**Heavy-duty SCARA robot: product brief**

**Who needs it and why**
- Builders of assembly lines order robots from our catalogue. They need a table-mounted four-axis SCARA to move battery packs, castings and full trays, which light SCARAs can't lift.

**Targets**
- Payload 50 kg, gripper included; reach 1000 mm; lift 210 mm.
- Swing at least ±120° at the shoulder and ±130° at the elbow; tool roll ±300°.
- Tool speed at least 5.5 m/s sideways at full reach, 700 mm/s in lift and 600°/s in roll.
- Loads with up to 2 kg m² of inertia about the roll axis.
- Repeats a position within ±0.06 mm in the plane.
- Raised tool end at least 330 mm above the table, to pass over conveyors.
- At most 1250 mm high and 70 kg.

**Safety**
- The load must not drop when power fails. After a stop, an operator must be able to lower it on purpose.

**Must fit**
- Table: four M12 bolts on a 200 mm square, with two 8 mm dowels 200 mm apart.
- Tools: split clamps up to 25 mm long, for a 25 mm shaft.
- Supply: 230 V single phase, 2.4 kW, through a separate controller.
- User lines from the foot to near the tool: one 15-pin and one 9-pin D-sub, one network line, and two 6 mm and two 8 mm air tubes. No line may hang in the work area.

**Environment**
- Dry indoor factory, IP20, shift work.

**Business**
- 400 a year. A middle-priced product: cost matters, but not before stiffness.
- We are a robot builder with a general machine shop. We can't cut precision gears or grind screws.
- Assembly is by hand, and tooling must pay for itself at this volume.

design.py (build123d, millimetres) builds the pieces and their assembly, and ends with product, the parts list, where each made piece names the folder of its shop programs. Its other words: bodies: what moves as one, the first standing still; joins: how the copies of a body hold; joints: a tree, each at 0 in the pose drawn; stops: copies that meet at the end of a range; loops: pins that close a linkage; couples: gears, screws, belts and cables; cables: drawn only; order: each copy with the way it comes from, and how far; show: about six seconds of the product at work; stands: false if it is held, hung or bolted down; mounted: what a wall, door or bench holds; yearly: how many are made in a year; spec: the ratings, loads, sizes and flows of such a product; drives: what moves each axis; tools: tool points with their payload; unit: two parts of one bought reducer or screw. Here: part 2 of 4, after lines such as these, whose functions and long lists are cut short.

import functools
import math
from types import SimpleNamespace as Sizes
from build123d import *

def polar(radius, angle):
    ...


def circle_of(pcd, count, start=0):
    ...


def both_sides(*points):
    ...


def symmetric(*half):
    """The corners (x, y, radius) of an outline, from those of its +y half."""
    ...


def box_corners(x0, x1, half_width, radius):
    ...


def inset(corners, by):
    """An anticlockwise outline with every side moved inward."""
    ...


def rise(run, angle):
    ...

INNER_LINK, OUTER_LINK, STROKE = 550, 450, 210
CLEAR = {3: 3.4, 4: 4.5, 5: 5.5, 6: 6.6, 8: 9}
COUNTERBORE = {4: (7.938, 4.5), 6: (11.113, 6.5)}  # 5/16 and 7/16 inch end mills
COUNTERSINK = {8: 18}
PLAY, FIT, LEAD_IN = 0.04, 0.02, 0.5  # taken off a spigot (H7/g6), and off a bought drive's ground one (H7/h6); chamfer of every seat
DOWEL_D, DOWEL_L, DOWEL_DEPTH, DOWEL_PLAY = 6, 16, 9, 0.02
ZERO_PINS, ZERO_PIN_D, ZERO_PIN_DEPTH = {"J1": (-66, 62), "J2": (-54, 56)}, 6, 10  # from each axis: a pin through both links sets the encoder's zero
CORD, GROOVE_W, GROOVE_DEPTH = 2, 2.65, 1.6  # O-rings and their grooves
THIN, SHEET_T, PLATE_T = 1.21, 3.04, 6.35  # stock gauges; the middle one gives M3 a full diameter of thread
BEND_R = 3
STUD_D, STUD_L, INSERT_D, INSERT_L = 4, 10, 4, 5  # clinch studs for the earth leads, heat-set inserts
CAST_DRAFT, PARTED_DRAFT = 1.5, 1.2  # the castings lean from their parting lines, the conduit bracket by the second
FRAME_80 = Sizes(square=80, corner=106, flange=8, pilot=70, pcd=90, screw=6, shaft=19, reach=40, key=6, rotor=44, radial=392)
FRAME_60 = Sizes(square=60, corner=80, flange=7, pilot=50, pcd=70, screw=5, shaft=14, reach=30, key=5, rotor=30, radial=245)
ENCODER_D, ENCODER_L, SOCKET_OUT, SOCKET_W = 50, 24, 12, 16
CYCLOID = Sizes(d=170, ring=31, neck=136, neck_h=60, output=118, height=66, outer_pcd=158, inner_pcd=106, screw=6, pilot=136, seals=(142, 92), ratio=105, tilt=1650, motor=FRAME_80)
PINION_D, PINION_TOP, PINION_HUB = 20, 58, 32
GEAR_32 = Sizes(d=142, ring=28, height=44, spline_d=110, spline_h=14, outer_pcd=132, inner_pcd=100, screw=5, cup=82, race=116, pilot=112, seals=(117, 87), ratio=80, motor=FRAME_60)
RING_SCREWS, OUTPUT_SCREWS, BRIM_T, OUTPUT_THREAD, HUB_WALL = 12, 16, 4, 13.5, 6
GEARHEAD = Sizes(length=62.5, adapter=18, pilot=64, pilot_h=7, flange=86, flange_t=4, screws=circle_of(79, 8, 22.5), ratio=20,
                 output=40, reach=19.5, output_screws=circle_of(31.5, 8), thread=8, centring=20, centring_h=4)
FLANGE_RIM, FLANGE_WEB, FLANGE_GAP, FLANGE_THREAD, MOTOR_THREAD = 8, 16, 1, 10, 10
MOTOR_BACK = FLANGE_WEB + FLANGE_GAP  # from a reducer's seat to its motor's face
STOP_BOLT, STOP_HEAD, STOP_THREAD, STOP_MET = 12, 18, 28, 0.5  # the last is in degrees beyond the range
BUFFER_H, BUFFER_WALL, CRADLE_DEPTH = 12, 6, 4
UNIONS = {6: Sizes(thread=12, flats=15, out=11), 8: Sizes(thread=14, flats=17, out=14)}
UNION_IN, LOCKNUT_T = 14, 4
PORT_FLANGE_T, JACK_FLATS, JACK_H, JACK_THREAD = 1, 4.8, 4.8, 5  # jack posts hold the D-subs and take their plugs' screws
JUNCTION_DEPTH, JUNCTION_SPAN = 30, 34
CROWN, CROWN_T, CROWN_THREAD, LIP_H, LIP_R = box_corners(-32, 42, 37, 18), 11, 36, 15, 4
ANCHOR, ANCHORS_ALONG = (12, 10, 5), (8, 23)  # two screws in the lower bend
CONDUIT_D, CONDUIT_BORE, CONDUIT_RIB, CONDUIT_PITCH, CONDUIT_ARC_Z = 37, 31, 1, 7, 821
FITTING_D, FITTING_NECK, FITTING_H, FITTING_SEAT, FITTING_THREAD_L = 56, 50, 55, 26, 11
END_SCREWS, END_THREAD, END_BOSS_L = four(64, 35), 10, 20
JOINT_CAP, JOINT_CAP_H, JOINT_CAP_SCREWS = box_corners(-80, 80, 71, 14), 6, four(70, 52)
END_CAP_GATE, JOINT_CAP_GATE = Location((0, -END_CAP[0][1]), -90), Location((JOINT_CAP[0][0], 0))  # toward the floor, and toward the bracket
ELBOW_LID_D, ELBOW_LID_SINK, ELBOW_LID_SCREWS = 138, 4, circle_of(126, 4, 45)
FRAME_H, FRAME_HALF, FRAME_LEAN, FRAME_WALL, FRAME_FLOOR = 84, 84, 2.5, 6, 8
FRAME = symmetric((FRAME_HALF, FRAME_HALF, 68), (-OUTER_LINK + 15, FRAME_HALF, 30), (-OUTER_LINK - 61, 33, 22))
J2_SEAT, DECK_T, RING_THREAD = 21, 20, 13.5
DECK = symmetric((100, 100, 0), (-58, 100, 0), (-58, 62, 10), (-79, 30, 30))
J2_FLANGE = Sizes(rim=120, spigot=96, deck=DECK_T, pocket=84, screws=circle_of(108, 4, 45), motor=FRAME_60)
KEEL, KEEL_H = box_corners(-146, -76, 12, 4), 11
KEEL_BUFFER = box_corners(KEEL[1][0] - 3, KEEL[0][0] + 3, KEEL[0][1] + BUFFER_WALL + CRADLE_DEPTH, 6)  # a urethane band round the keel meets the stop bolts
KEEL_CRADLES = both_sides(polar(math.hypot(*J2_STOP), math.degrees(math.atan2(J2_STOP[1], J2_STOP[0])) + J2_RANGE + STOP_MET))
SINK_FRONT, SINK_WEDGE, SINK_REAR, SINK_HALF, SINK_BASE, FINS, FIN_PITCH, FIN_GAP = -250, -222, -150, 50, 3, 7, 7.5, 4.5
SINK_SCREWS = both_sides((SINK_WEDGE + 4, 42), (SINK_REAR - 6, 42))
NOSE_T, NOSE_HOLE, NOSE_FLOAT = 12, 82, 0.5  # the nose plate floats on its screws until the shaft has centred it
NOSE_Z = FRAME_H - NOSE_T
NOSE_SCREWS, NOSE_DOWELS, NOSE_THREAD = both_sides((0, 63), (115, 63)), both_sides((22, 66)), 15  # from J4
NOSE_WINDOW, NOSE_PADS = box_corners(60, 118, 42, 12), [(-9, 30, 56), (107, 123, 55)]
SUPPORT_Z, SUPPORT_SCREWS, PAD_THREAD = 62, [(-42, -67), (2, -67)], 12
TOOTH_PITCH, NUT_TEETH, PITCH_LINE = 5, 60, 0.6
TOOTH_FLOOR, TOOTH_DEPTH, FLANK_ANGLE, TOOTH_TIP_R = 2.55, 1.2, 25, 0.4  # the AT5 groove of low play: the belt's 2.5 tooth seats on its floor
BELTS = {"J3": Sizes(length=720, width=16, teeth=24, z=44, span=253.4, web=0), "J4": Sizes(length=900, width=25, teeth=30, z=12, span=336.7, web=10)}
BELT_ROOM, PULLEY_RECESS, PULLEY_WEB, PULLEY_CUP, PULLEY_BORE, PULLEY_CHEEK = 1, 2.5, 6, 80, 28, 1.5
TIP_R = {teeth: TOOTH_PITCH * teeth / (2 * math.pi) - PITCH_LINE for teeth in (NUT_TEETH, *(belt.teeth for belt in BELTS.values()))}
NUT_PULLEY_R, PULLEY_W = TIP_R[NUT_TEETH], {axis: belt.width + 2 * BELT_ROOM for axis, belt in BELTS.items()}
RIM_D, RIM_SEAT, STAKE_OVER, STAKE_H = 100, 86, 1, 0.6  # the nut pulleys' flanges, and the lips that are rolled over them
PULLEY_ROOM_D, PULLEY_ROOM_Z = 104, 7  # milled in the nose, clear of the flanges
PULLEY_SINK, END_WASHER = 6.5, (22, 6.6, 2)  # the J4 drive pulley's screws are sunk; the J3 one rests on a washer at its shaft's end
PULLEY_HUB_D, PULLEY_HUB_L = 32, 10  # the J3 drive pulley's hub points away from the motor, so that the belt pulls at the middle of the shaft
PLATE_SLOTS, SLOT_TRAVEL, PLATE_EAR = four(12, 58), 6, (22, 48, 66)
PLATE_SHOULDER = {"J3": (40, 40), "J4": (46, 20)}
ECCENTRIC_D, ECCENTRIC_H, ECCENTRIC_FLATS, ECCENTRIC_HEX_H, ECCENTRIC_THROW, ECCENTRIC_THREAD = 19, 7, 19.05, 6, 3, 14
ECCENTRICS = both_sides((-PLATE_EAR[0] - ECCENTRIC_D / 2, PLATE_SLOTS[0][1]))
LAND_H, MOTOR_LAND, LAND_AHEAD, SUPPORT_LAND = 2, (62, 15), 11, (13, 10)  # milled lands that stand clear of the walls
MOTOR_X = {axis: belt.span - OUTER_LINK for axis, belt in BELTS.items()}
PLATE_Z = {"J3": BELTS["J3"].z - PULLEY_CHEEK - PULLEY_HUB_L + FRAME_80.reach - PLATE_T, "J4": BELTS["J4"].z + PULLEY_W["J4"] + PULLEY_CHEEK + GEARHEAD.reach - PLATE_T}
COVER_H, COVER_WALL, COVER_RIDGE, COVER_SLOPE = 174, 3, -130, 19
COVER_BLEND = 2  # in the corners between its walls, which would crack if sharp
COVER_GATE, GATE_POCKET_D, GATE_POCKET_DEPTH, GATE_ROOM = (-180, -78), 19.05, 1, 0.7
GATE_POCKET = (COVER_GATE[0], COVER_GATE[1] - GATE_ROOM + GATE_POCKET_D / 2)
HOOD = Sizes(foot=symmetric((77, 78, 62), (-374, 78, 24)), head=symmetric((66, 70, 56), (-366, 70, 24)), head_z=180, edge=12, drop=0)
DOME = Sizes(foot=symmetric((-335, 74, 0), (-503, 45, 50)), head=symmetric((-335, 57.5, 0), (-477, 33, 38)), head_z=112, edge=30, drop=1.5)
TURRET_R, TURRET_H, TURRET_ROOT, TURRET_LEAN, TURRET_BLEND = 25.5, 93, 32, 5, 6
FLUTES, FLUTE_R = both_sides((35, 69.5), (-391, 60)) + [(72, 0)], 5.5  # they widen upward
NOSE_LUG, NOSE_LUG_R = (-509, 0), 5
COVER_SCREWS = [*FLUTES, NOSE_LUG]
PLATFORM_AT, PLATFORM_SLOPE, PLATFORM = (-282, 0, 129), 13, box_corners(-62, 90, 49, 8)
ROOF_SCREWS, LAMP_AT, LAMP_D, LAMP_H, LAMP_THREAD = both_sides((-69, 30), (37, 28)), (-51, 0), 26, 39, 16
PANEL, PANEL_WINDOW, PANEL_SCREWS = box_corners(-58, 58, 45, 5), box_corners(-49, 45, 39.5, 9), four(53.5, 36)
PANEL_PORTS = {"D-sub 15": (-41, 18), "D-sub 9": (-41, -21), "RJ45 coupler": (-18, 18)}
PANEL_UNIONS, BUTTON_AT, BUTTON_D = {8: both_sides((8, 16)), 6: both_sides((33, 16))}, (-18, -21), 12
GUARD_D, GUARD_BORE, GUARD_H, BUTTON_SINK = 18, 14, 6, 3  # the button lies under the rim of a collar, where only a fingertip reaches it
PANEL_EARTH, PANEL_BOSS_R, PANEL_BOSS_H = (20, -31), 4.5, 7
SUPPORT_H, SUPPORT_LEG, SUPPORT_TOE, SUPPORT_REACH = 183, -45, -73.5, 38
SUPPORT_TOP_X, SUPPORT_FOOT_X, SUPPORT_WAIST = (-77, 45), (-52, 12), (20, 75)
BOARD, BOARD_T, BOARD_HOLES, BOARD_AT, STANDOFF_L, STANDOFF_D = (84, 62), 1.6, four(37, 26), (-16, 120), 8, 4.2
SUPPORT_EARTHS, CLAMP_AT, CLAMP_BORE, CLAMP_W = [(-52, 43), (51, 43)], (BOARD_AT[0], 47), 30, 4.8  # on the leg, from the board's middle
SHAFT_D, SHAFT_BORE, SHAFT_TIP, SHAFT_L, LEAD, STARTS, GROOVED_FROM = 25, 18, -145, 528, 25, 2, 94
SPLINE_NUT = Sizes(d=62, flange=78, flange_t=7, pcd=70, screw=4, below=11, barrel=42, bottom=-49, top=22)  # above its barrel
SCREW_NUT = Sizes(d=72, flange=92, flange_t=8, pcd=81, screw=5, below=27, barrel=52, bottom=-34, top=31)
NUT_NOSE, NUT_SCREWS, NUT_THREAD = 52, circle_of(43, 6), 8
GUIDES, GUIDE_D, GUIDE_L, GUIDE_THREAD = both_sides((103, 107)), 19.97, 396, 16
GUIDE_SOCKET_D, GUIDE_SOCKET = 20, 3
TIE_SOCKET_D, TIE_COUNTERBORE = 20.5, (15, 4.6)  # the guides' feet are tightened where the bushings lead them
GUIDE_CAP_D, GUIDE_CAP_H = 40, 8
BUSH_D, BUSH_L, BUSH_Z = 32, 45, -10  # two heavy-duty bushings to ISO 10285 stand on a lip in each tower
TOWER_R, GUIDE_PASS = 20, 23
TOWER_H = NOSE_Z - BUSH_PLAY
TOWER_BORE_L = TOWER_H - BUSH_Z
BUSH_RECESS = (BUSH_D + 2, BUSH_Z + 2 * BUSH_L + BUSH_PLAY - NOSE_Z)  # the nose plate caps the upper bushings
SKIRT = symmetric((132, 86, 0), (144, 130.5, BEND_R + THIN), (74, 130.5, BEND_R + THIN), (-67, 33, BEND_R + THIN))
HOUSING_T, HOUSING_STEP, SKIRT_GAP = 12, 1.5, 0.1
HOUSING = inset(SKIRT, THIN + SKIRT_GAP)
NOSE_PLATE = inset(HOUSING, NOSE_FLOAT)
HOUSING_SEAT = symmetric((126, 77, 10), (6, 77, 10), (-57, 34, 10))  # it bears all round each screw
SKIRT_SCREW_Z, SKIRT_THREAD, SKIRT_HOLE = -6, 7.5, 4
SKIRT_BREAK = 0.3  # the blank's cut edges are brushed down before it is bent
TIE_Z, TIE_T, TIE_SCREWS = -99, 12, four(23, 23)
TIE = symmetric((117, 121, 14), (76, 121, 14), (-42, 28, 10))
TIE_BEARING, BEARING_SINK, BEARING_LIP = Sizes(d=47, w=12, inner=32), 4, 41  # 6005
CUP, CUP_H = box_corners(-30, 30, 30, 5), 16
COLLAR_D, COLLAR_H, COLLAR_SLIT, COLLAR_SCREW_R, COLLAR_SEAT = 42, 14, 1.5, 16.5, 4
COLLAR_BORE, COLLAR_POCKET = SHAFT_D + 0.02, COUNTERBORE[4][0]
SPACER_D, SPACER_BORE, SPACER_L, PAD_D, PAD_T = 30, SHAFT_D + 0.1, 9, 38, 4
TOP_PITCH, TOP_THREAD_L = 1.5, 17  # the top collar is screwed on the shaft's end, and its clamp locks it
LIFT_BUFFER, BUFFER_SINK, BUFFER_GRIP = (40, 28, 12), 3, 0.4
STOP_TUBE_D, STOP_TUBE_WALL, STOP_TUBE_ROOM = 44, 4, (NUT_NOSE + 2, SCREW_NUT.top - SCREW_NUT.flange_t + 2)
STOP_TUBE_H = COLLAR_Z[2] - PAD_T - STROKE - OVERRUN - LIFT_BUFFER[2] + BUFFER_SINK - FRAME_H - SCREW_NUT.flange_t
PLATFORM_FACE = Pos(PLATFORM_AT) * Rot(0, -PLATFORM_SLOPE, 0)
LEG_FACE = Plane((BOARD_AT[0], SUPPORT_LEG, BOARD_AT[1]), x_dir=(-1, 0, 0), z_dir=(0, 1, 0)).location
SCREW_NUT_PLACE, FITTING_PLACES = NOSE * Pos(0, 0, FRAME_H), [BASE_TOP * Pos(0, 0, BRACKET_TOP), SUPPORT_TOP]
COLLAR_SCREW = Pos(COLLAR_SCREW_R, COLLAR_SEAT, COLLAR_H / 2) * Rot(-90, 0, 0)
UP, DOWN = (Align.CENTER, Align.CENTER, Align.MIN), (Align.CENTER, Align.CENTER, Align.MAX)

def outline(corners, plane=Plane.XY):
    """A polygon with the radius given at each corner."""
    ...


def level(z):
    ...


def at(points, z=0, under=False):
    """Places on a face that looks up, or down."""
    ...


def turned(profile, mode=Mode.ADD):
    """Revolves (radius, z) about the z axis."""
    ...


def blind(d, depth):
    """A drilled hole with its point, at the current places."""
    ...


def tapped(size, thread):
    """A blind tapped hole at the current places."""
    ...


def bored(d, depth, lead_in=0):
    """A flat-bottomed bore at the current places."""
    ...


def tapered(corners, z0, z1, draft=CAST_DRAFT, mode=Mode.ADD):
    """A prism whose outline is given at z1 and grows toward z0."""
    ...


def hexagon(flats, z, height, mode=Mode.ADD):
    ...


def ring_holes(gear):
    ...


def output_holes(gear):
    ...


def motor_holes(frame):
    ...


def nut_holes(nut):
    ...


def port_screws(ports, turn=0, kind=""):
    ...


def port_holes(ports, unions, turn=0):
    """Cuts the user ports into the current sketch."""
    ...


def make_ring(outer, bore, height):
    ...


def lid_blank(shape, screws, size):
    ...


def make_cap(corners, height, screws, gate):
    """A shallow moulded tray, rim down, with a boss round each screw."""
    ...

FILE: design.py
def make_joint_cap():
    return make_cap(JOINT_CAP, JOINT_CAP_H, JOINT_CAP_SCREWS, JOINT_CAP_GATE)


def make_elbow_lid():
    with BuildPart() as lid:
        with BuildSketch():
            Circle(ELBOW_LID_D / 2 - LEAD_IN)
            with Locations(ELBOW_LID_SCREWS):
                Circle(CLEAR[4] / 2, mode=Mode.SUBTRACT)
        extrude(amount=THIN)
    return lid.part


# ================================================================ Outer arm
def from_j4(points):
    return [(x - OUTER_LINK, y) for x, y in points]


def from_motor(axis, points):
    return [(MOTOR_X[axis] + x, y) for x, y in points]


def frame_lands():
    """The lands for the motor plates and the cable support: x, y, height, size."""
    motors = [(MOTOR_X[axis] - LAND_AHEAD, side * PLATE_SLOTS[0][1], PLATE_Z[axis], MOTOR_LAND) for axis in BELTS for side in (1, -1)]
    return motors + [(x, y, SUPPORT_Z, SUPPORT_LAND) for x, y in SUPPORT_SCREWS]


def wall_pad(x0, x1, y, height):
    """A pad that grows from a side wall as far in as y, taken from the current room."""
    y0, y1 = sorted((y, math.copysign(FRAME_HALF + 10, y)))
    tapered([(x1, y1, 5), (x0, y1, 5), (x0, y0, 5), (x1, y0, 5)], 0, height, mode=Mode.SUBTRACT)


def frame_casting(stock=0):
    """The tub, parted at its underside; the stock lies on the rim, the lands and the motor flange's seat."""
    top = FRAME_H + stock
    inner = inset(FRAME, FRAME_LEAN + FRAME_WALL)
    with BuildPart() as room:
        loft([outline(inset(inner, rise(FRAME_H - FRAME_FLOOR, CAST_DRAFT)), level(FRAME_FLOOR)), outline(inset(inner, -rise(stock + 1, CAST_DRAFT)), level(top + 1))], ruled=True)
        fillet(room.edges().group_by(Axis.Z)[0], 3)
        tapered(DECK, 0, J2_SEAT + DECK_T - LAND_H, mode=Mode.SUBTRACT)
        Cone(J2_FLANGE.rim / 2 + 1.5, J2_FLANGE.rim / 2 + 1.5 - rise(J2_SEAT + DECK_T + stock, 2), J2_SEAT + DECK_T + stock, align=UP, mode=Mode.SUBTRACT)
        for x, y, height, (length, width) in frame_lands():
            wall_pad(x - length / 2 - 1, x + length / 2 + 1, y - math.copysign(width / 2 + 1, y), height - LAND_H)
            land = [(x + dx, y + dy, r) for dx, dy, r in box_corners(-length / 2, length / 2, width / 2, 4)]
            tapered(inset(land, rise(stock, CAST_DRAFT)), height - LAND_H, height + stock, mode=Mode.SUBTRACT)
        for x0, x1, y in NOSE_PADS:
            for side in (1, -1):
                wall_pad(x0 - OUTER_LINK, x1 - OUTER_LINK, side * y, NOSE_Z + stock)
        with Locations([p for p in FLUTES if p[0] > 0]):
            Cone(7 + rise(FRAME_H, 1.1), 7 - rise(stock, 1.1), top, align=UP, mode=Mode.SUBTRACT)
        tapered(box_corners(-OUTER_LINK + 60, MOTOR_X["J3"] - 44, 3, 2), 0, 3 * FRAME_FLOOR, mode=Mode.SUBTRACT)
    with BuildPart() as tub:
        loft([outline(FRAME), outline(inset(FRAME, FRAME_LEAN * top / FRAME_H), level(top))], ruled=True)
        add(room.part, mode=Mode.SUBTRACT)
        step = SKIRT[0][0] - OUTER_LINK
        notch = [(-2 * OUTER_LINK, NOSE_Z + stock), (step - stock, NOSE_Z + stock), (step - 0.8 * stock, top), (-2 * OUTER_LINK, top)]
        extrude(outline(notch, Plane.XZ), FRAME_HALF, both=True, mode=Mode.SUBTRACT)
        tapered(KEEL, 0, -KEEL_H, 3)
    return tub.part


def make_outer_arm():
    with BuildPart() as frame:
        add(frame_casting())
        with Locations(at([(0, 0)], under=True)):
            bored(GEAR_32.d, J2_SEAT, LEAD_IN)
        with Locations(at([(0, 0)], J2_SEAT + DECK_T)):
            bored(J2_FLANGE.spigot, DECK_T, LEAD_IN)
        with Locations(at(ring_holes(GEAR_32), J2_SEAT, under=True)):
            tapped(GEAR_32.screw, RING_THREAD)
        with Locations(at(J2_FLANGE.screws, J2_SEAT + DECK_T)):
            tapped(5, FLANGE_THREAD)
        for axis, z in PLATE_Z.items():
            with Locations(at(from_motor(axis, PLATE_SLOTS), z)):
                tapped(5, PAD_THREAD)
            with Locations(at(from_motor(axis, ECCENTRICS), z)):
                tapped(6, ECCENTRIC_THREAD)
        with Locations(at(SUPPORT_SCREWS, SUPPORT_Z)):
            tapped(5, PAD_THREAD)
        with Locations(at([p for p in FLUTES if p[0] > 0], FRAME_H)):
            tapped(4, END_THREAD)
        with Locations(*at(from_j4(NOSE_SCREWS), NOSE_Z), *at(from_j4(NOSE_SCREWS), under=True)):
            tapped(6, NOSE_THREAD)
        with Locations(at(from_j4(NOSE_DOWELS), under=True)):
            blind(DOWEL_D, DOWEL_DEPTH + 2)
        with Locations(at(SINK_SCREWS, under=True)):
            bored(4, FRAME_FLOOR + 1)
        with Locations(at(from_j4([(0, 0)]), under=True)):
            bored(NOSE_HOLE, FRAME_FLOOR + 1)
        with Locations(at(from_j4([(0, 0)]), NOSE_Z)):
            bored(PULLEY_ROOM_D, NOSE_Z - PULLEY_ROOM_Z)
        with Locations(at([ZERO_PINS["J2"]], under=True)):
            bored(ZERO_PIN_D, J2_SEAT + DECK_T)
        with Locations(at([GATE_POCKET], FRAME_H)):
            bored(GATE_POCKET_D, GATE_POCKET_DEPTH)
    return frame.part


def make_keel_buffer():
    with BuildPart() as buffer:
        with BuildSketch():
            add(outline(KEEL_BUFFER))
            add(outline(KEEL), mode=Mode.SUBTRACT)
            with Locations(KEEL_CRADLES):
                Circle(STOP_HEAD / 2, mode=Mode.SUBTRACT)
        extrude(amount=-BUFFER_H)
    return buffer.part


def sink_section():
    """As (x, z): a wedge, the fins, and a land for the rear screws."""
    first = SINK_WEDGE + 10
    gaps = [(first + k * FIN_PITCH + dx, z) for k in range(FINS) for dx, z in ((0, -KEEL_H), (0.4, -SINK_BASE), (FIN_GAP - 0.4, -SINK_BASE), (FIN_GAP, -KEEL_H))]
    return [(SINK_REAR, 0), (SINK_FRONT, 0), (SINK_FRONT, -2), (SINK_WEDGE, -KEEL_H), *gaps, (SINK_REAR, -KEEL_H)]


def make_heat_sink():
    with BuildPart() as sink:
        extrude(outline(sink_section(), Plane.XZ), SINK_HALF, both=True)
        with Locations(at(SINK_SCREWS, -KEEL_H, under=True)):
            bored(CLEAR[4], KEEL_H)
            bored(*COUNTERBORE[4])
    return sink.part


def motor_plate_blank(axis, pilot):
    (shoulder, waist), (ear, root, tip) = PLATE_SHOULDER[axis], PLATE_EAR
    half = [(shoulder, waist, 6), (ear, root, 6), (ear, tip, 3)]
    with BuildSketch() as blank:
        add(outline(symmetric(*half, *((-x, y, r) for x, y, r in reversed(half)))))
        Circle(pilot / 2, mode=Mode.SUBTRACT)
        with Locations(PLATE_SLOTS):
            SlotCenterToCenter(SLOT_TRAVEL, CLEAR[5], mode=Mode.SUBTRACT)
    return blank.sketch


def make_motor_plate():
    with BuildPart() as plate:
        extrude(motor_plate_blank("J3", FRAME_80.pilot), PLATE_T)
        with Locations(motor_holes(FRAME_80)):
            Hole(FRAME_80.screw / 2)
    return plate.part


def make_gearhead_plate():
    with BuildPart() as plate:
        extrude(motor_plate_blank("J4", GEARHEAD.pilot), PLATE_T)
        with Locations(GEARHEAD.screws):
            Hole(4 / 2)
    return plate.part


def make_eccentric():
    """Turned by its hexagon about its screw, it tensions a belt."""
    with BuildPart() as eccentric:
        Cylinder(ECCENTRIC_D / 2, ECCENTRIC_H, align=UP)
        hexagon(ECCENTRIC_FLATS, ECCENTRIC_H, ECCENTRIC_HEX_H)
        with Locations((0, ECCENTRIC_THROW)):
            Hole(CLEAR[6] / 2)
    return eccentric.part


def tooth_corners(teeth, tip):
    """The corners (x, y, radius) of an AT5 pulley's section."""
    floor, mouth = tip - TOOTH_DEPTH, TOOTH_FLOOR / 2 + rise(TOOTH_DEPTH, FLANK_ANGLE)
    edge, foot = math.degrees(math.asin(mouth / tip)), math.degrees(math.asin(TOOTH_FLOOR / 2 / floor))
    groove = ((tip, -edge, TOOTH_TIP_R), (floor, -foot, 0), (floor, foot, 0), (tip, edge, TOOTH_TIP_R))
    return [(*polar(r, 360 * k / teeth + angle), radius) for k in range(teeth) for r, angle, radius in groove]


@functools.cache
def toothed(teeth):
    with BuildSketch() as section:
        Polygon(*(corner[:2] for corner in tooth_corners(teeth, TIP_R[teeth])), align=None)
        fillet(section.vertices().filter_by(lambda v: math.hypot(v.X, v.Y) > TIP_R[teeth] - TOOTH_DEPTH / 2), TOOTH_TIP_R)
    return section.sketch


def pulley_bore(axis, end):
    """The inside of a nut pulley, from its underside up: J4's sits on its nut's nose, and J3's hangs under its nut."""
    seat, cup = NUT_NOSE / 2, PULLEY_CUP / 2
    low, high = BELTS[axis].web, BELTS[axis].web + PULLEY_WEB
    web = [(PULLEY_BORE / 2, low), (PULLEY_BORE / 2, high)]
    recess = lambda z, way: [(seat, z), (seat, z + way * (PULLEY_RECESS - LEAD_IN)), (seat + LEAD_IN, z + way * PULLEY_RECESS), (cup, z + way * PULLEY_RECESS)]
    under, over = (recess(low, -1)[::-1], [(cup, high)]) if axis == "J4" else ([(cup, low)], recess(high, 1))
    return [(cup, -end), *under, *web, *over, (cup, PULLEY_W[axis] + end)]


def make_nut_pulley(axis, lip=STAKE_H, over=STAKE_OVER):
    """A length of AT5 toothed bar, with a seat for a flange at each end and a lip rolled over it."""
    width, end = PULLEY_W[axis], THIN + lip
    with BuildPart() as pulley:
        extrude(toothed(NUT_TEETH), width)
        with Locations(*at([(0, 0)]), *at([(0, 0)], width, under=True)):
            Cylinder(RIM_SEAT / 2, THIN, align=DOWN)
            with Locations((0, 0, -THIN)):
                Cylinder(RIM_SEAT / 2 + over, lip, align=DOWN)
        turned([(0, -end), *pulley_bore(axis, end), (0, width + end)], Mode.SUBTRACT)
        with Locations(NUT_SCREWS):
            Hole(CLEAR[5] / 2)
    return pulley.part


def make_pulley_flange():
    return make_ring(RIM_D, RIM_SEAT + 0.2, THIN)


def support_outline(bottom, top):
    """As (x, z): narrow at the foot, wide at the top."""
    (x0, x1), (f0, f1), (low, high) = SUPPORT_TOP_X, SUPPORT_FOOT_X, SUPPORT_WAIST
    return [(f0, bottom), (f1, bottom), (f1, low), (x1, high), (x1, top), (x0, top), (x0, high), (f0, low)]


LEG_HOLES = [(BOARD_HOLES, STANDOFF_D), (SUPPORT_EARTHS, STUD_D), ([CLAMP_AT], CLEAR[4])]


def make_cable_support():
    """A Z of sheet: foot on the frame, leg for the board, top for the conduit and the lamp."""
    leg, t = SUPPORT_LEG, SHEET_T
    section = [(SUPPORT_TOE, 0), (leg + t, 0, BEND_R + t), (leg + t, SUPPORT_H - t, BEND_R), (SUPPORT_REACH, SUPPORT_H - t), (SUPPORT_REACH, SUPPORT_H),
               (leg, SUPPORT_H, BEND_R + t), (leg, t, BEND_R), (SUPPORT_TOE, t)]
    with BuildPart() as support:
        extrude(outline(section, Plane.YZ), -SUPPORT_TOP_X[0], both=True)
        extrude(outline(support_outline(0, SUPPORT_H), Plane.XZ), -SUPPORT_TOE, both=True, mode=Mode.INTERSECT)
        with Locations(at(SUPPORT_SCREWS, t)):
            bored(CLEAR[5], t)
        for places, d in (([(0, 0)], CROWN_THREAD + 0.4), ([LAMP_AT], LAMP_THREAD + 0.4), (ROOF_SCREWS, 3)):
            with Locations(at(places, SUPPORT_H)):
                bored(d, t)
        for places, d in LEG_HOLES:
            with Locations([LEG_FACE * place for place in at(places, t)]):
                bored(d, t)
    return support.part


def make_arm_board():
    with BuildPart() as board:
        with BuildSketch():
            Rectangle(*BOARD)
            with Locations(BOARD_HOLES):
                Circle(1.6, mode=Mode.SUBTRACT)
        extrude(amount=BOARD_T)
    return board.part


# ================================================================ Cover
def roofed(form, wall):
    """A drafted body under the cover's sloping roof, with round shoulders."""
    top, front = COVER_H - wall - form.drop, DOME.foot[1][0] - 10
    ridge = COVER_RIDGE + rise(wall, COVER_SLOPE / 2)
    roof = [(100, -1), (100, top), (ridge, top, 70 - wall), (front, top - rise(ridge - front, COVER_SLOPE)), (front, -1)]
    with BuildPart() as body:
        loft([outline(inset(form.foot, wall)), outline(inset(form.head, wall), level(form.head_z))], ruled=True)
        extrude(outline(roof, Plane.XZ), FRAME_HALF, both=True, mode=Mode.INTERSECT)
        tops = body.faces().filter_by(lambda face: face.normal_at().Z > 0.9)
        rim = tops.edges().filter_by(lambda edge: sum(edge in face.edges() for face in tops) == 1)
        fillet(rim if form is HOOD else rim.sort_by(Axis.X)[:-1], form.edge - wall)
    return body.part


def cover_hull(wall):
    """The cover's skin, or with a wall the room under it."""
    deck = Plane(PLATFORM_FACE * Pos(0, 0, -wall))
    with BuildPart() as flute:
        for z, draft in ((0, 0), (COVER_H / 2, 1.1), (COVER_H, 1.15)):
            with BuildSketch(level(z)):
                Circle(FLUTE_R + wall + rise(z, draft))
        loft()
    with BuildPart() as platform:
        loft([outline(inset(PLATFORM, wall - 8), Plane(Pos(0, 0, -26) * deck.location)), outline(inset(PLATFORM, wall), deck)], ruled=True)
        fillet(platform.faces().sort_by(Axis.Z)[-1].edges(), COVER_BLEND + COVER_WALL - wall)
    with BuildPart() as hull:
        add(roofed(HOOD, wall))
        add(roofed(DOME, wall))
        fillet(hull.edges(Select.NEW).filter_by(lambda edge: edge.center().Z > 1), COVER_BLEND + wall)
        with Locations((-OUTER_LINK, 0, TURRET_ROOT)):
            Cone(TURRET_R + rise(TURRET_H - TURRET_ROOT, TURRET_LEAN) - wall, TURRET_R - wall, TURRET_H - TURRET_ROOT, align=UP)
        root = hull.edges(Select.NEW).filter_by(lambda edge: TURRET_ROOT < edge.center().Z < TURRET_H - 1)
        fillet(root, TURRET_BLEND + wall)
        add(platform.part)
        fillet(hull.edges(Select.NEW), max(COVER_BLEND, wall))
        with Locations(at(FLUTES, COVER_WALL - wall)):
            add(flute.part, mode=Mode.SUBTRACT)
        if wall:
            fillet(hull.edges(Select.NEW).filter_by(lambda edge: edge.center().Z > 1), COVER_BLEND)
        else:
            with BuildSketch():
                SlotCenterPoint((NOSE_LUG[0] + NOSE_LUG_R, 0), NOSE_LUG, 2 * NOSE_LUG_R)
            extrude(amount=COVER_WALL, taper=2)
    return hull.part


@functools.cache
def cover_skin():
    return cover_hull(0)


def platform_point(x, y):
    return (PLATFORM_FACE * Pos(x, y)).position


def cover_moulding():
    boss_h = FRAME_H + COVER_H - SUPPORT_Z - SUPPORT_H
    window = [(platform_point(x, y).X + 0.3, y, r) for x, y, r in PANEL_WINDOW]
    with BuildPart() as cover:
        add(cover_skin())
        add(cover_hull(COVER_WALL), mode=Mode.SUBTRACT)
        with Locations(at(ROOF_SCREWS, COVER_H - boss_h)):
            Cone(4.1, 4.4, boss_h - 1, align=UP)
            Cone(CLEAR[3] / 2 + 0.45, CLEAR[3] / 2 + 0.2, boss_h, align=UP, mode=Mode.SUBTRACT)
        with Locations([platform_point(*screw) + (rise(PANEL_BOSS_H / 2, PLATFORM_SLOPE), 0, -COVER_WALL / 2) for screw in PANEL_SCREWS]):
            Cone(PANEL_BOSS_R - 0.2, PANEL_BOSS_R, PANEL_BOSS_H - COVER_WALL / 2, align=DOWN)
            Cone(1.15, 0.95, 2 * PANEL_BOSS_H - COVER_WALL, mode=Mode.SUBTRACT)
        with Locations(at(COVER_SCREWS, COVER_WALL)):
            bored(CLEAR[4], COVER_WALL)
        for place, d in (((0, 0), FITTING_D + 2), (LAMP_AT, LAMP_D + 1)):
            with Locations(at([place], COVER_H)):
                bored(d, COVER_WALL)
        tapered(window, 100, 150, 1, Mode.SUBTRACT)
    return cover.part


def make_cover():
    with BuildPart() as cover:
        add(cover_moulding())
        with Locations([PLATFORM_FACE * place for place in at(PANEL_SCREWS)]):
            bored(INSERT_D, PANEL_BOSS_H + 2)
    return cover.part


def panel_blank():
    with BuildSketch() as blank:
        add(lid_blank(outline(PANEL), PANEL_SCREWS, 3))
        port_holes(PANEL_PORTS, PANEL_UNIONS, 90)
        with Locations(BUTTON_AT):
            Circle(BUTTON_D / 2 + 0.2, mode=Mode.SUBTRACT)
    return blank.sketch

def make_user_panel():
    with BuildPart() as panel:
        extrude(panel_blank(), SHEET_T)
        with Locations(port_screws(PANEL_PORTS, 90)):
            Hole(3 / 2)
        with Locations(PANEL_EARTH):
            Hole(STUD_D / 2)
    return panel.part


# ================================================================ Guides
def skirt_screws(depth=0):
    """Places on the skirt's outside: one beside each guide, one on each flank beside the main shaft, one in front."""
    (x1, y1, _), (x2, y2, _) = SKIRT[2:4]
    flank = math.degrees(math.atan2(y1 - y2, x1 - x2))
    half = [(GUIDES[0][0], y1, 0), (0, y2 - rise(x2, flank), flank)]
    places = [(x, y, turn, side) for x, y, turn in half for side in (1, -1)] + [(x2, 0, 90, 1)]
    return [Plane((x, side * y, SKIRT_SCREW_Z), x_dir=(0, 0, 1), z_dir=(-polar(1, turn)[1], side * polar(1, turn)[0], 0)).offset(-depth).location for x, y, turn, side in places]


def housing_casting(stock=0):
    """Plate, raised seat and two towers; the stock lies on the underside, the outline, the seat and the towers' tops."""
    root = TOWER_R + rise(TOWER_H + HOUSING_STEP, 1.1)
    with BuildPart() as tower:
        turned([(0, -HOUSING_T), (root + 4, -HOUSING_T), (root + 4, -HOUSING_STEP), (root, -HOUSING_STEP, 3.5), (TOWER_R - rise(stock, 1.1), TOWER_H + stock), (0, TOWER_H + stock)])
    with BuildPart() as body:
        with Locations(GUIDES):
            add(tower.part)
        extrude(outline(inset(HOUSING, -stock), level(-HOUSING_T)), HOUSING_T + TOWER_H + stock, mode=Mode.INTERSECT)
        tapered(inset(HOUSING, -stock), -HOUSING_T - stock, -HOUSING_STEP, CAST_DRAFT if stock else 0)
        tapered(HOUSING_SEAT, -HOUSING_STEP, 0, 55)
        if stock:
            tapered(inset(HOUSING_SEAT, rise(stock, 20)), 0, stock, 20)
    return body.part


def make_guide_housing():
    with BuildPart() as housing:
        add(housing_casting())
        with Locations(at([(0, 0)])):
            bored(SPLINE_NUT.d, HOUSING_T, LEAD_IN)
        with Locations(at(GUIDES, TOWER_H)):
            bored(BUSH_D, TOWER_BORE_L, LEAD_IN)
            bored(GUIDE_PASS, NOSE_Z + HOUSING_T)
        with Locations(nut_holes(SPLINE_NUT)):
            Hole(SPLINE_NUT.screw / 2)
        with Locations(NOSE_DOWELS):
            Hole((DOWEL_D + DOWEL_PLAY) / 2)
        with Locations(at(NOSE_SCREWS, -HOUSING_T, under=True)):
            bored(CLEAR[6], HOUSING_T)
            bored(*COUNTERBORE[6])
        with Locations(skirt_screws(THIN + SKIRT_GAP)):
            tapped(3, SKIRT_THREAD)
    return housing.part


def nose_flutes():
    return [(x + OUTER_LINK, y) for x, y in COVER_SCREWS if x < 0]


def make_nose_plate():
    """Carries the screw nut and closes the guide housing."""
    with BuildPart() as plate:
        extrude(outline(NOSE_PLATE), NOSE_T)
        extrude(outline(NOSE_WINDOW), NOSE_T, mode=Mode.SUBTRACT)
        with Locations(at([(0, 0)], NOSE_T)):
            bored(SCREW_NUT.d, NOSE_T, LEAD_IN)
        with Locations(at(GUIDES, under=True)):
            bored(*BUSH_RECESS, LEAD_IN)
        for places, d in ((GUIDES, GUIDE_PASS), (NOSE_SCREWS, CLEAR[6]), (nut_holes(SCREW_NUT), SCREW_NUT.screw), (nose_flutes(), 4)):
            with Locations(places):
                Hole(d / 2)
    return plate.part


def make_guide_skirt():
    (x0, y0, _), (x1, y1, _) = SKIRT[:2]
    across = Vector(y0 - y1, x1 - x0).normalized() * THIN
    inner_end = both_sides((x0 + across.X, y0 + across.Y))
    with BuildPart() as skirt:
        extrude(outline([*SKIRT, inner_end[1], *inset(SKIRT, THIN)[-2:0:-1], inner_end[0]], level(-HOUSING_T)), HOUSING_T + FRAME_H, dir=(0, 0, 1))
        chamfer(skirt.faces().filter_by(Axis.Z).edges(), SKIRT_BREAK)
        with Locations(skirt_screws()):
            bored(SKIRT_HOLE, THIN)
    return skirt.part


def make_guide_shaft():
    r = GUIDE_D / 2
    with BuildPart() as shaft:
        turned([(0, 0), (r - 1, 0), (r, 1), (r, GUIDE_L - 1), (r - 1, GUIDE_L), (0, GUIDE_L)])
        with Locations(*at([(0, 0)], GUIDE_L), *at([(0, 0)], under=True)):
            tapped(8, GUIDE_THREAD)
    return shaft.part


def make_guide_cap():
    r, bore, socket, sink = GUIDE_CAP_D / 2, CLEAR[8] / 2, GUIDE_SOCKET_D / 2, COUNTERSINK[8] / 2
    with BuildPart() as cap:
        turned([(socket + LEAD_IN, 0), (r - 1, 0), (r, 1), (r, GUIDE_CAP_H - 1), (r - 1, GUIDE_CAP_H), (sink, GUIDE_CAP_H),
                (bore, GUIDE_CAP_H - sink + bore), (bore, GUIDE_SOCKET), (socket, GUIDE_SOCKET), (socket, LEAD_IN)])
    return cap.part


def make_tie_plate():
    with BuildPart() as plate:
        extrude(outline(TIE), TIE_T)
        with Locations(at([(0, 0)], TIE_T)):
            bored(TIE_BEARING.d, BEARING_SINK, LEAD_IN)
            bored(BEARING_LIP, TIE_T)
        with Locations(at(GUIDES, TIE_T)):
            bored(TIE_SOCKET_D, GUIDE_SOCKET, LEAD_IN)
        with Locations(at(GUIDES, under=True)):
            bored(CLEAR[8], TIE_T)
            bored(*TIE_COUNTERBORE)
        with Locations(TIE_SCREWS):
            Hole(5 / 2)
    return plate.part


def make_bearing_housing():
    with BuildPart() as housing:
        extrude(outline(CUP), CUP_H)
        with Locations(at([(0, 0)], under=True)):
            bored(TIE_BEARING.d, TIE_BEARING.w - BEARING_SINK, LEAD_IN)
            bored(BEARING_LIP, CUP_H)
        with Locations(TIE_SCREWS):
            Hole(CLEAR[5] / 2)
    return housing.part


def slit_collar(bore_d):
    r, bore = COLLAR_D / 2, bore_d / 2
    with BuildPart() as collar:
        turned([(bore + LEAD_IN, 0), (r - 1, 0), (r, 1), (r, COLLAR_H - 1), (r - 1, COLLAR_H), (bore + LEAD_IN, COLLAR_H), (bore, COLLAR_H - LEAD_IN), (bore, LEAD_IN)])
        Box(COLLAR_D, COLLAR_SLIT, COLLAR_H, align=(Align.MIN, Align.CENTER, Align.MIN), mode=Mode.SUBTRACT)
        with Locations(COLLAR_SCREW):
            Cylinder(COLLAR_POCKET / 2, r, align=UP, mode=Mode.SUBTRACT)
            Box(r, COLLAR_POCKET, r, align=(Align.MIN, Align.CENTER, Align.MIN), mode=Mode.SUBTRACT)
            bored(CLEAR[4], COLLAR_SEAT)
            bored(4, COLLAR_D)
    return collar.part


def make_stop_collar():
    return slit_collar(COLLAR_BORE)


def make_top_collar():
    return slit_collar(SHAFT_D)


def make_spacer():
    return make_ring(SPACER_D, SPACER_BORE, SPACER_L)


def make_stop_pad():
    return make_ring(PAD_D, SHAFT_D + 0.2, PAD_T)


def stop_tube_profile():
    """Outside from the foot up, and inside from the top down."""
    (room_d, room_h), wall, seat, sill = STOP_TUBE_ROOM, STOP_TUBE_WALL, (LIFT_BUFFER[0] - BUFFER_GRIP) / 2, STOP_TUBE_H - BUFFER_SINK
    room, foot, tube, bore = room_d / 2, SCREW_NUT.flange / 2, STOP_TUBE_D / 2, LIFT_BUFFER[1] / 2
    outside = [(foot, 0), (foot, wall - 1), (foot - 1, wall), (room + wall, wall), (room + wall, room_h + wall - 2), (room + wall - 2, room_h + wall), (tube, room_h + wall), (tube, STOP_TUBE_H)]
    inside = [(seat + LEAD_IN, STOP_TUBE_H), (seat, STOP_TUBE_H - LEAD_IN), (seat, sill), (bore, sill), (bore, room_h), (room, room_h), (room, LEAD_IN), (room + LEAD_IN, 0)]
    return outside, inside


def make_stop_tube():
    outside, inside = stop_tube_profile()
    with BuildPart() as tube:
        turned(outside + inside)
        with Locations(nut_holes(SCREW_NUT)):
            Hole(CLEAR[SCREW_NUT.screw] / 2)
    return tube.part


# ================================================================ Bought units, to their outer sizes
def keyed(frame, z, length, mode=Mode.ADD, play=0):
    """A motor shaft with its key, or the bore that takes it."""
    with Locations((0, 0, z)):
        Cylinder(frame.shaft / 2 + play, length, align=UP, mode=mode)
        with Locations((frame.shaft / 2, 0, 0)):
            Box(frame.key - 1 + 2 * play, frame.key + 2 * play, length, align=UP, mode=mode)


def motor_block(frame, z, length, side):
    """A length of motor body, fluted for its screws, with a socket on one side."""
    notch = polar(frame.pcd / 2, 45)[0] - frame.screw - 0.5
    with BuildSketch(level(z)) as section:
        Rectangle(frame.square, 2 * notch)
        Rectangle(2 * notch, frame.square)
    extrude(section.sketch, -length)
    with Locations((0, side * frame.square / 2, z - length)):
        Box(SOCKET_W, 2 * SOCKET_OUT, SOCKET_W, align=UP)


def make_stator(motor):
    f = motor.frame
    with BuildPart() as stator:
        Box(f.square, f.square, f.flange, align=DOWN)
        Cylinder(f.corner / 2, f.flange, align=DOWN, mode=Mode.INTERSECT)
        with Locations(motor_holes(f)):
            Hole(CLEAR[f.screw] / 2)
        Cylinder((f.pilot - FIT) / 2, 3, align=UP)
        motor_block(f, -f.flange, motor.body - f.flange, -1)
        with Locations((0, 0, -12)):
            bored(f.rotor + 1, motor.body - 22)
            with Locations((0, 0, 9)):
                bored(f.shaft + 12.1, 9)
        Hole(f.shaft / 2 + 0.05)
    return stator.part


def make_rotor(motor):
    f = motor.frame
    with BuildPart() as rotor:
        with Locations((0, 0, f.reach)):
            Cylinder(f.shaft / 2, f.reach + motor.body + motor.brake + ENCODER_L / 2, align=DOWN)
        keyed(f, 9, f.reach - 9)
        with Locations((0, 0, -3.05)):
            Cylinder(f.shaft / 2 + 6, 10, align=DOWN)
        with Locations((0, 0, -12.05)):
            Cylinder(f.rotor / 2, motor.body - 22.1, align=DOWN)
        if motor.brake:
            with Locations((0, 0, -motor.body - 8.2)):
                Cylinder(21, 3.6, align=DOWN)
        with Locations((0, 0, -motor.body - motor.brake - ENCODER_L / 2)):
            Cylinder(16, 1.5, align=UP)
        with Locations((0, 0, f.reach)):
            bored(f.screw, 13)
    return rotor.part


def make_brake(motor):
    with BuildPart() as brake:
        motor_block(motor.frame, 0, motor.brake, 1)
        with Locations((0, 0, -8)):
            bored(44, 4)
        Hole(motor.frame.shaft / 2 + 0.5)
    return brake.part


def make_encoder():
    with BuildPart() as encoder:
        Cylinder(ENCODER_D / 2, ENCODER_L, align=DOWN)
        fillet(encoder.edges().sort_by(Axis.Z)[0], 3)
        with Locations((0, ENCODER_D / 2, -ENCODER_L / 2)):
            Box(SOCKET_W, 2 * SOCKET_OUT, 10)
        bored(ENCODER_D - 8, ENCODER_L - 8)
    return encoder.part


def race(r, z0, z1, rows, depth):
    """A journal's flank from z0 to z1, with a ridge for each row of balls or rollers."""
    middles = [z0 + (z1 - z0) * (k + 0.5) / rows for k in range(rows)]
    return [(r, z0), *(p for z in middles for p in ((r, z - depth), (r + depth, z), (r, z + depth))), (r, z1)]


def face_groove(bore, z, under=False):
    inner, floor = (bore + CORD - GROOVE_W) / 2, z + (GROOVE_DEPTH if under else -GROOVE_DEPTH)
    turned([(inner, z), (inner + GROOVE_W, z), (inner + GROOVE_W, floor), (inner, floor)], Mode.SUBTRACT)


def make_cycloid_case():
    """The pin ring, with the outer races of both main bearings."""
    g, r = CYCLOID, (CYCLOID.d - FIT) / 2
    with BuildPart() as case:
        turned([(g.pilot / 2, 0), (r, 0), (r, g.ring - 1), (r - 1, g.ring), (g.neck / 2, g.ring), (g.neck / 2, g.neck_h - 1), (g.neck / 2 - 1, g.neck_h),
                *reversed(race(g.output / 2 + 0.05, BRIM_T, g.neck_h, 2, 4)), (g.output / 2 + 0.05, BRIM_T - 1), (g.pilot / 2, BRIM_T - 1)])
        face_groove(g.seals[0], 0, under=True)
        with Locations(ring_holes(g)):
            Hole(CLEAR[g.screw] / 2)
    return case.part


def make_cycloid_output():
    """The carrier, with its cranks and discs inside."""
    g, r = CYCLOID, (CYCLOID.output - PLAY) / 2
    hub, bore, shoulder = PINION_HUB / 2 + 0.5, PINION_D / 2 + 0.1, g.motor.reach - MOTOR_BACK + HUB_WALL + 1
    with BuildPart() as carrier:
        turned([(hub, BRIM_T), *race(r, BRIM_T, g.neck_h, 2, 4), (r, g.height), (bore, g.height), (bore, shoulder), (hub, shoulder)])
        face_groove(g.seals[1], g.height)
        with Locations(at(output_holes(g), g.height)):
            bored(g.screw, OUTPUT_THREAD)
    return carrier.part


def make_input_gear():
    f = CYCLOID.motor
    tip = f.reach - MOTOR_BACK
    with BuildPart() as pinion:
        Cylinder(PINION_HUB / 2, tip + HUB_WALL, align=UP)
        Cylinder(PINION_D / 2, PINION_TOP, align=UP)
        keyed(f, 0, tip, Mode.SUBTRACT, 0.01)
        Hole(CLEAR[f.screw] / 2)
    return pinion.part


def make_flexspline(gear):
    r, cup, top = (gear.d - FIT) / 2, gear.cup / 2, gear.height - 3
    with BuildPart() as hat:
        turned([(gear.pilot / 2, 0), (r, 0), (r, BRIM_T), (cup, BRIM_T), (cup, top), (cup - 1, top), (cup - 1, BRIM_T - 1), (gear.pilot / 2, BRIM_T - 1)])
        face_groove(gear.seals[0], 0, under=True)
        with Locations(ring_holes(gear)):
            Hole(CLEAR[gear.screw] / 2)
    return hat.part


def make_bearing_outer(gear):
    r = (gear.d - FIT) / 2
    with BuildPart() as ring:
        turned([(r, BRIM_T), (r, gear.ring - 1), (r - 1, gear.ring), *reversed(race(gear.race / 2 + 0.05, BRIM_T, gear.ring, 1, 4))])
        with Locations(ring_holes(gear)):
            Hole(CLEAR[gear.screw] / 2)
    return ring.part


def make_bearing_inner(gear):
    bore, top, rim = gear.cup / 2 + 4, gear.height - gear.spline_h, gear.spline_d / 2 - 1
    with BuildPart() as ring:
        turned([(bore, BRIM_T + 1), *race(gear.race / 2, BRIM_T + 1, gear.ring - 1, 1, 4), (rim, gear.ring - 1), (rim, top), (bore, top)])
    return ring.part


def make_circular_spline(gear):
    with BuildPart() as spline:
        with Locations((0, 0, gear.height)):
            Cylinder((gear.spline_d - PLAY) / 2, gear.spline_h, align=DOWN)
        Hole(gear.cup / 2 + 0.1)
        face_groove(gear.seals[1], gear.height)
        with Locations(at(output_holes(gear), gear.height)):
            bored(gear.screw, OUTPUT_THREAD)
    return spline.part


def make_wave_generator(gear):
    f, top = gear.motor, gear.height - 4
    tip, hub, r = f.reach - MOTOR_BACK, f.shaft / 2 + 8, gear.cup / 2 - 1.1
    with BuildPart() as plug:
        turned([(0, 0), (hub, 0), (hub, top - 9), (r - 10, top - 9), (r - 10, top - gear.spline_h + 3), (r, top - gear.spline_h + 3), (r, top), (f.screw + 2, top), (f.screw + 2, tip + HUB_WALL), (0, tip + HUB_WALL)])
        keyed(f, 0, tip, Mode.SUBTRACT, 0.01)
        Hole(CLEAR[f.screw] / 2)
    return plug.part


def make_gearhead_case():
    f, g, back = FRAME_60, GEARHEAD, -GEARHEAD.length
    with BuildPart() as case:
        with Locations((0, 0, back)):
            Box(f.square, f.square, g.adapter, align=UP)
            Cylinder(f.corner / 2, g.adapter, align=UP, mode=Mode.INTERSECT)
        Cylinder(g.pilot / 2, g.length - g.adapter, align=DOWN)
        Cylinder(g.flange / 2, g.flange_t, align=DOWN)
        with Locations(at(g.screws)):
            bored(CLEAR[4], g.flange_t)
        Cylinder((g.pilot - PLAY) / 2, g.pilot_h, align=UP)
        turned([(0, g.pilot_h), *reversed(race(g.output / 2 + 0.05, -30, g.pilot_h, 2, 3)), (18, -30), (18, -42), (12.05, -42), (12.05, back + 4), (f.pilot / 2, back + 4), (f.pilot / 2, back), (0, back)],
               Mode.SUBTRACT)
        with Locations(at(motor_holes(f), back, under=True)):
            bored(5, 12)
    return case.part


def make_gearhead_output():
    g = GEARHEAD
    with BuildPart() as carrier:
        turned([(0, -29.95), (g.output / 2, -29.95), *race(g.output / 2, -30, g.pilot_h, 2, 3)[1:], (g.output / 2, g.reach), (0, g.reach)])
        with Locations(at([(0, 0)], g.reach)):
            bored(g.centring, g.centring_h)
        with Locations(at(g.output_screws, g.reach)):
            bored(5, g.thread)
    return carrier.part


def make_gearhead_sun():
    back = -GEARHEAD.length
    with BuildPart() as sun:
        turned([(0, -30.1), (17.5, -30.1), (17.5, -41.9), (12, -41.9), (12, back + 5), (0, back + 5)])
        keyed(FRAME_60, back, FRAME_60.reach + 1, Mode.SUBTRACT, 0.01)
    return sun.part


SET_SCREW_L = 4
SET_SCREW = Pos(FRAME_80.shaft / 2 + FRAME_80.key / 2 - 0.5 + SET_SCREW_L, 0, -PULLEY_CHEEK - PULLEY_HUB_L / 2) * Rot(0, 90, 0)  # it bears on the key


def flanged_pulley(axis):
    teeth = BELTS[axis].teeth
    with BuildPart() as pulley:
        extrude(toothed(teeth), PULLEY_W[axis])
        with Locations(*at([(0, 0)]), *at([(0, 0)], PULLEY_W[axis], under=True)):
            Cylinder(TIP_R[teeth] + 3, PULLEY_CHEEK, align=DOWN)
    return pulley.part


def make_j3_drive_pulley():
    with BuildPart() as pulley:
        add(flanged_pulley("J3"))
        with Locations((0, 0, -PULLEY_CHEEK)):
            Cylinder(PULLEY_HUB_D / 2, PULLEY_HUB_L, align=DOWN)
        keyed(FRAME_80, -PULLEY_CHEEK - PULLEY_HUB_L, PULLEY_HUB_L + PULLEY_W["J3"] + 2 * PULLEY_CHEEK, Mode.SUBTRACT, 0.01)
        with Locations(SET_SCREW):
            Cylinder(2, 14, mode=Mode.SUBTRACT)
    return pulley.part


def make_j4_drive_pulley():
    with BuildPart() as pulley:
        add(flanged_pulley("J4"))
        with Locations((0, 0, PULLEY_W["J4"] + PULLEY_CHEEK)):
            Cylinder((GEARHEAD.centring - PLAY) / 2, GEARHEAD.centring_h - 1, align=UP)
        chamfer(pulley.edges().sort_by(Axis.Z)[-1], LEAD_IN)
        with Locations(at(GEARHEAD.output_screws, -PULLEY_CHEEK, under=True)):
            CounterBoreHole(CLEAR[5] / 2, 4.75, PULLEY_SINK)
    return pulley.part


def make_belt(belt):
    # The belt's back, lying on the tips of both pulleys, without its teeth
    def loop(grow):
        big, small, span = NUT_PULLEY_R + grow, TIP_R[belt.teeth] + grow, belt.span
        angle = math.degrees(math.acos((big - small) / span))
        (bx, by), (sx, sy) = polar(big, angle), polar(small, angle)
        with BuildSketch() as sketch:
            with BuildLine():
                ThreePointArc((bx, by), (-big, 0), (bx, -by))
                Line((bx, -by), (span + sx, -sy))
                ThreePointArc((span + sx, -sy), (span + small, 0), (span + sx, sy))
                Line((span + sx, sy), (bx, by))
            make_face()
        return sketch.sketch

    with BuildPart() as back:
        extrude(loop(2 * PITCH_LINE), belt.width)
        extrude(loop(0), belt.width, mode=Mode.SUBTRACT)
    return back.part


SPLINE_GROOVES = circle_of(SHAFT_D + 1.6, 4, 45)


def make_screw_spline_shaft():
    r, turns = SHAFT_D / 2, (SHAFT_L - GROOVED_FROM - TOP_THREAD_L) // LEAD
    with BuildPart() as groove:
        with BuildLine() as path:
            Helix(LEAD, LEAD, r + 1)
        with BuildSketch(Plane.XZ):
            with Locations((r + 1, 0)):
                Circle(2)
        sweep(path=path.line, is_frenet=True)
    with BuildPart() as shaft:
        turned([(SHAFT_BORE / 2, 0), (r - 1, 0), (r, 1), (r, SHAFT_L - 1), (r - 1, SHAFT_L), (SHAFT_BORE / 2, SHAFT_L)])
        for start in range(STARTS):
            with Locations([Location((0, 0, GROOVED_FROM + 6 + k * LEAD), 20 + start * 360 / STARTS) for k in range(turns)]):
                add(groove.part, mode=Mode.SUBTRACT)
        with Locations(SPLINE_GROOVES):
            Cylinder(1.6, SHAFT_L, align=UP, mode=Mode.SUBTRACT)
        # Tool seat: 25 h7 for a split clamp, with a flat and a conical seat
        with Locations((r - 1, 0, 5)):
            Box(2, SHAFT_D, 20, align=(Align.MIN, Align.CENTER, Align.MIN), mode=Mode.SUBTRACT)
        with Locations(Pos(0, r, 15) * Rot(-90, 0, 0)):
            Cone(0, 2, 2, align=DOWN, mode=Mode.SUBTRACT)
    return shaft.part


def make_nut_ring(nut):
    """The flanged outer ring of a rotary nut; z = 0 is the flange's seat."""
    body = (nut.d - PLAY) / 2
    with BuildPart() as ring:
        turned([(body, -nut.below), (body, 0), (nut.flange / 2, 0), (nut.flange / 2, nut.flange_t), *reversed(race(NUT_NOSE / 2 + 0.05, -nut.below, nut.flange_t, 2, 2))])
        with Locations(nut_holes(nut)):
            Hole(CLEAR[nut.screw] / 2)
    return ring.part


def make_rotary_nut(nut):
    bore, nose = SHAFT_D / 2 + 0.03, (NUT_NOSE - PLAY) / 2
    barrel = min(nut.barrel / 2, nose)
    lower = [(barrel, nut.bottom), (barrel, -nut.below)] if barrel < nose else [(nose, nut.bottom)]
    with BuildPart() as body:
        turned([(bore, nut.bottom), *lower, *race(nose, -nut.below, nut.flange_t, 2, 2), (nose, nut.top), (bore, nut.top)])
        with Locations(at(NUT_SCREWS, nut.bottom, under=True) if nut is SCREW_NUT else at(NUT_SCREWS, nut.top)):
            bored(5, NUT_THREAD + 1)
        if nut is SPLINE_NUT:
            with Locations(at(SPLINE_GROOVES, nut.bottom + 12)):
                Cylinder(1.57, nut.top - nut.bottom - 16, align=UP)
    return body.part


def make_duct_fitting():
    r, neck = FITTING_D / 2, FITTING_NECK / 2
    with BuildPart() as fitting:
        turned([(15, -FITTING_THREAD_L), (CROWN_THREAD / 2, -FITTING_THREAD_L), (CROWN_THREAD / 2, 0), (neck, 0), (neck, 14), (r, 17), (r, FITTING_H - 9), (r - 4, FITTING_H - 2),
                *reversed(race(22.1, FITTING_SEAT - 3, FITTING_H - 2, 1, 2)), (15, FITTING_SEAT - 3)])
        with PolarLocations(r + 1, 12):
            with Locations((0, 0, 21)):
                Cylinder(2, FITTING_H, align=UP, mode=Mode.SUBTRACT)
    return fitting.part


def make_duct_swivel():
    with BuildPart() as swivel:
        turned([(15, FITTING_SEAT - 2.9), *race(22, FITTING_SEAT - 2.9, FITTING_H - 2.1, 1, 2), (22, FITTING_H), (CONDUIT_D / 2, FITTING_H), (CONDUIT_D / 2, FITTING_SEAT), (15, FITTING_SEAT)])
    return swivel.part


def make_conduit():
    """Corrugated tube, arched from the J1 axis to the J2 axis; z = 0 is the arch's centre."""
    r = INNER_LINK / 2
    start, end = (place.position.Z + FITTING_SEAT - CONDUIT_ARC_Z for place in FITTING_PLACES)
    with BuildLine(Plane.XZ) as path:
        Line((r, start), (r, 0))
        ThreePointArc((r, 0), (0, r), (-r, 0))
        Line((-r, 0), (-r, end))
    spine = path.wire()
    steps = 2 * round(spine.length / CONDUIT_PITCH)
    planes = [Plane(spine @ (k / steps), x_dir=(0, 1, 0), z_dir=spine % (k / steps)) for k in range(steps + 1)]
    with BuildPart() as tube:
        add(Solid.make_loft([Wire.make_circle(CONDUIT_D / 2 - CONDUIT_RIB * (k % 2), plane) for k, plane in enumerate(planes)], ruled=True))
        add(Solid.sweep(Face(Wire.make_circle(CONDUIT_BORE / 2, planes[0])), spine), mode=Mode.SUBTRACT)
    return tube.part


def make_gland(gland):
    with BuildPart() as body:
        hexagon(gland.flats, 0, 5)
        turned([(0, -9), (gland.thread / 2, -9), (gland.thread / 2, 8), (gland.flats / 2, 8), (gland.flats / 2, gland.out - 5), (gland.flats / 2 - 4.5, gland.out), (0, gland.out)])
        hexagon(gland.flats + 0.2, 8, gland.out - 14)
        Hole(gland.bore / 2)
    return body.part


def make_air_union(tube):
    u = UNIONS[tube]
    with BuildPart() as union:
        hexagon(u.flats, 0, 5)
        turned([(0, -UNION_IN), (u.thread / 2, -UNION_IN), (u.thread / 2, u.out - 4), (tube / 2 + 1, u.out - 4), (tube / 2 + 1, u.out - 2), (u.thread / 2, u.out - 2), (u.thread / 2, u.out), (0, u.out)])
        Hole(tube / 2)
    return union.part


def make_locknut(thread, flats, height=LOCKNUT_T):
    with BuildPart() as nut:
        hexagon(flats, 0, height)
        Hole(thread / 2)
    return nut.part


def make_port(port):
    with BuildPart() as socket:
        with BuildSketch():
            RectangleRounded(*port.flange, 1.5)
            with Locations(circle_of(port.span, 2)):
                Circle(1.6, mode=Mode.SUBTRACT)
        extrude(amount=PORT_FLANGE_T)
        with BuildSketch():
            RectangleRounded(*port.body, 1.5)
        extrude(amount=-port.depth)
        with BuildSketch(level(PORT_FLANGE_T)):
            RectangleRounded(*port.face, 2.5)
            RectangleRounded(port.face[0] - 2, port.face[1] - 2, 1.5, mode=Mode.SUBTRACT)
        extrude(amount=port.out)
    return socket.part


def make_jack_post():
    with BuildPart() as post:
        hexagon(JACK_FLATS, 0, JACK_H)
        Cylinder(3 / 2, JACK_THREAD, align=DOWN)
        with Locations((0, 0, JACK_H)):
            bored(2.8, JACK_H - 1)
    return post.part


LUG_T, LUG_L, LUG_BARREL = 0.8, 15, 4.4


def make_ring_terminal():
    with BuildPart() as lug:
        Cylinder(4, LUG_T, align=UP)
        Box(LUG_L - 5, LUG_BARREL - 1, LUG_T, align=(Align.MIN, Align.CENTER, Align.MIN))
        with Locations(Pos(LUG_L, 0, LUG_BARREL / 2 + 0.1) * Rot(0, 90, 0)):
            Cylinder(LUG_BARREL / 2, 7, align=DOWN)
        Hole(4.3 / 2)
    return lug.part


def make_stud():
    with BuildPart() as stud:
        Cylinder(STUD_D / 2, STUD_L, align=UP)
        chamfer(stud.edges().sort_by(Axis.Z)[-1], 0.45)
    return stud.part


def make_insert():
    with BuildPart() as insert:
        Cylinder(INSERT_D / 2, INSERT_L, align=DOWN)
        Hole(3 / 2)
    return insert.part


def make_harness_clamp():
    """A post on the support's leg, with a strap round the bundle."""
    reach = -SUPPORT_LEG - SHEET_T
    with BuildPart() as clamp:
        Box(12, 8, reach - CLAMP_BORE / 2 - 0.2, align=UP)
        with Locations(Pos(0, 0, reach) * Rot(90, 0, 0)):
            Cylinder(CLAMP_BORE / 2 + 1.5, CLAMP_W)
            Cylinder(CLAMP_BORE / 2, CLAMP_W, mode=Mode.SUBTRACT)
        with Locations(at([(0, 0)], under=True)):
            bored(4, END_THREAD)
    return clamp.part


def make_harness_socket(junction):
    with BuildPart() as socket:
        Box(*junction.face, JUNCTION_DEPTH, align=DOWN)
        with Locations(circle_of(JUNCTION_SPAN, 2)):
            bored(3, 8)
    return socket.part


def make_harness_anchor():
    with BuildPart() as saddle:
        Box(*ANCHOR, align=DOWN)
        Hole(4 / 2)
    return saddle.part


def make_button():
    with BuildPart() as button:
        turned([(0, -18), (BUTTON_D / 2, -18), (BUTTON_D / 2, 0), (GUARD_D / 2, 0), (GUARD_D / 2, GUARD_H, 0.5), (GUARD_BORE / 2, GUARD_H, 0.5), (GUARD_BORE / 2, 1), (5, 1),
                (5, GUARD_H - BUTTON_SINK, 0.5), (0, GUARD_H - BUTTON_SINK)])
    return button.part


def make_lamp_body():
    with BuildPart() as body:
        turned([(0, -16), (LAMP_THREAD / 2, -16), (LAMP_THREAD / 2, 0), (LAMP_D / 2, 0), (LAMP_D / 2, LAMP_H - 14), (0, LAMP_H - 14)])
    return body.part


def make_lamp_lens():
    with BuildPart() as lens:
        with Locations((0, 0, LAMP_H)):
            Cylinder(LAMP_D / 2 - 1, 14, align=DOWN)
        fillet(lens.edges().sort_by(Axis.Z)[-1], 11)
    return lens.part


def make_o_ring(bore, cord=CORD):
    with BuildPart() as ring:
        Torus((bore + cord) / 2, cord / 2)
    return ring.part


def make_dowel():
    with BuildPart() as pin:
        Cylinder(DOWEL_D / 2, DOWEL_L, align=UP)
        chamfer(pin.edges().filter_by(GeomType.CIRCLE), 0.6)
    return pin.part


HEADS = {"ISO4762": {3: (5.5, 3, 2.5), 4: (7, 4, 3), 5: (8.5, 5, 4), 6: (10, 6, 5), 8: (13, 8, 6), 10: (16, 10, 8), 12: (18, 12, 10)},
         "ISO7380": {3: (5.7, 1.65, 2), 4: (7.6, 2.2, 2.5), 5: (9.5, 2.75, 3), 6: (10.5, 3.3, 4), 8: (14, 4.4, 5)}, "ISO10642": {8: (17.9, 0, 5)}, "ISO4026": {4: (4, 0, 2)}}
WASHER_D, WASHER_T = 10, 1


@functools.cache
def make_screw(name):
    kind, size = name.split(" M")
    d, length = map(int, size.split("x"))
    across, high, key = HEADS[kind][d]
    r, head = d / 2, across / 2
    top = {"ISO4762": [(r, 0), (head, 0), (head, 0.9 * high), (0.9 * head, high)], "ISO7380": [(r, 0), (head, 0), (head, 0.15 * high), (0.85 * head, 0.55 * high), (0.45 * head, high)],
           "ISO10642": [(r, r - head), (head, 0)], "ISO4026": [(r, 0)]}[kind]
    with BuildPart() as screw:
        turned([(0, -length), (0.8 * r, -length), (r, 0.2 * r - length), *top, (0, high)])
        hexagon(key, high, -0.55 * (high or r), Mode.SUBTRACT)
    return screw.part
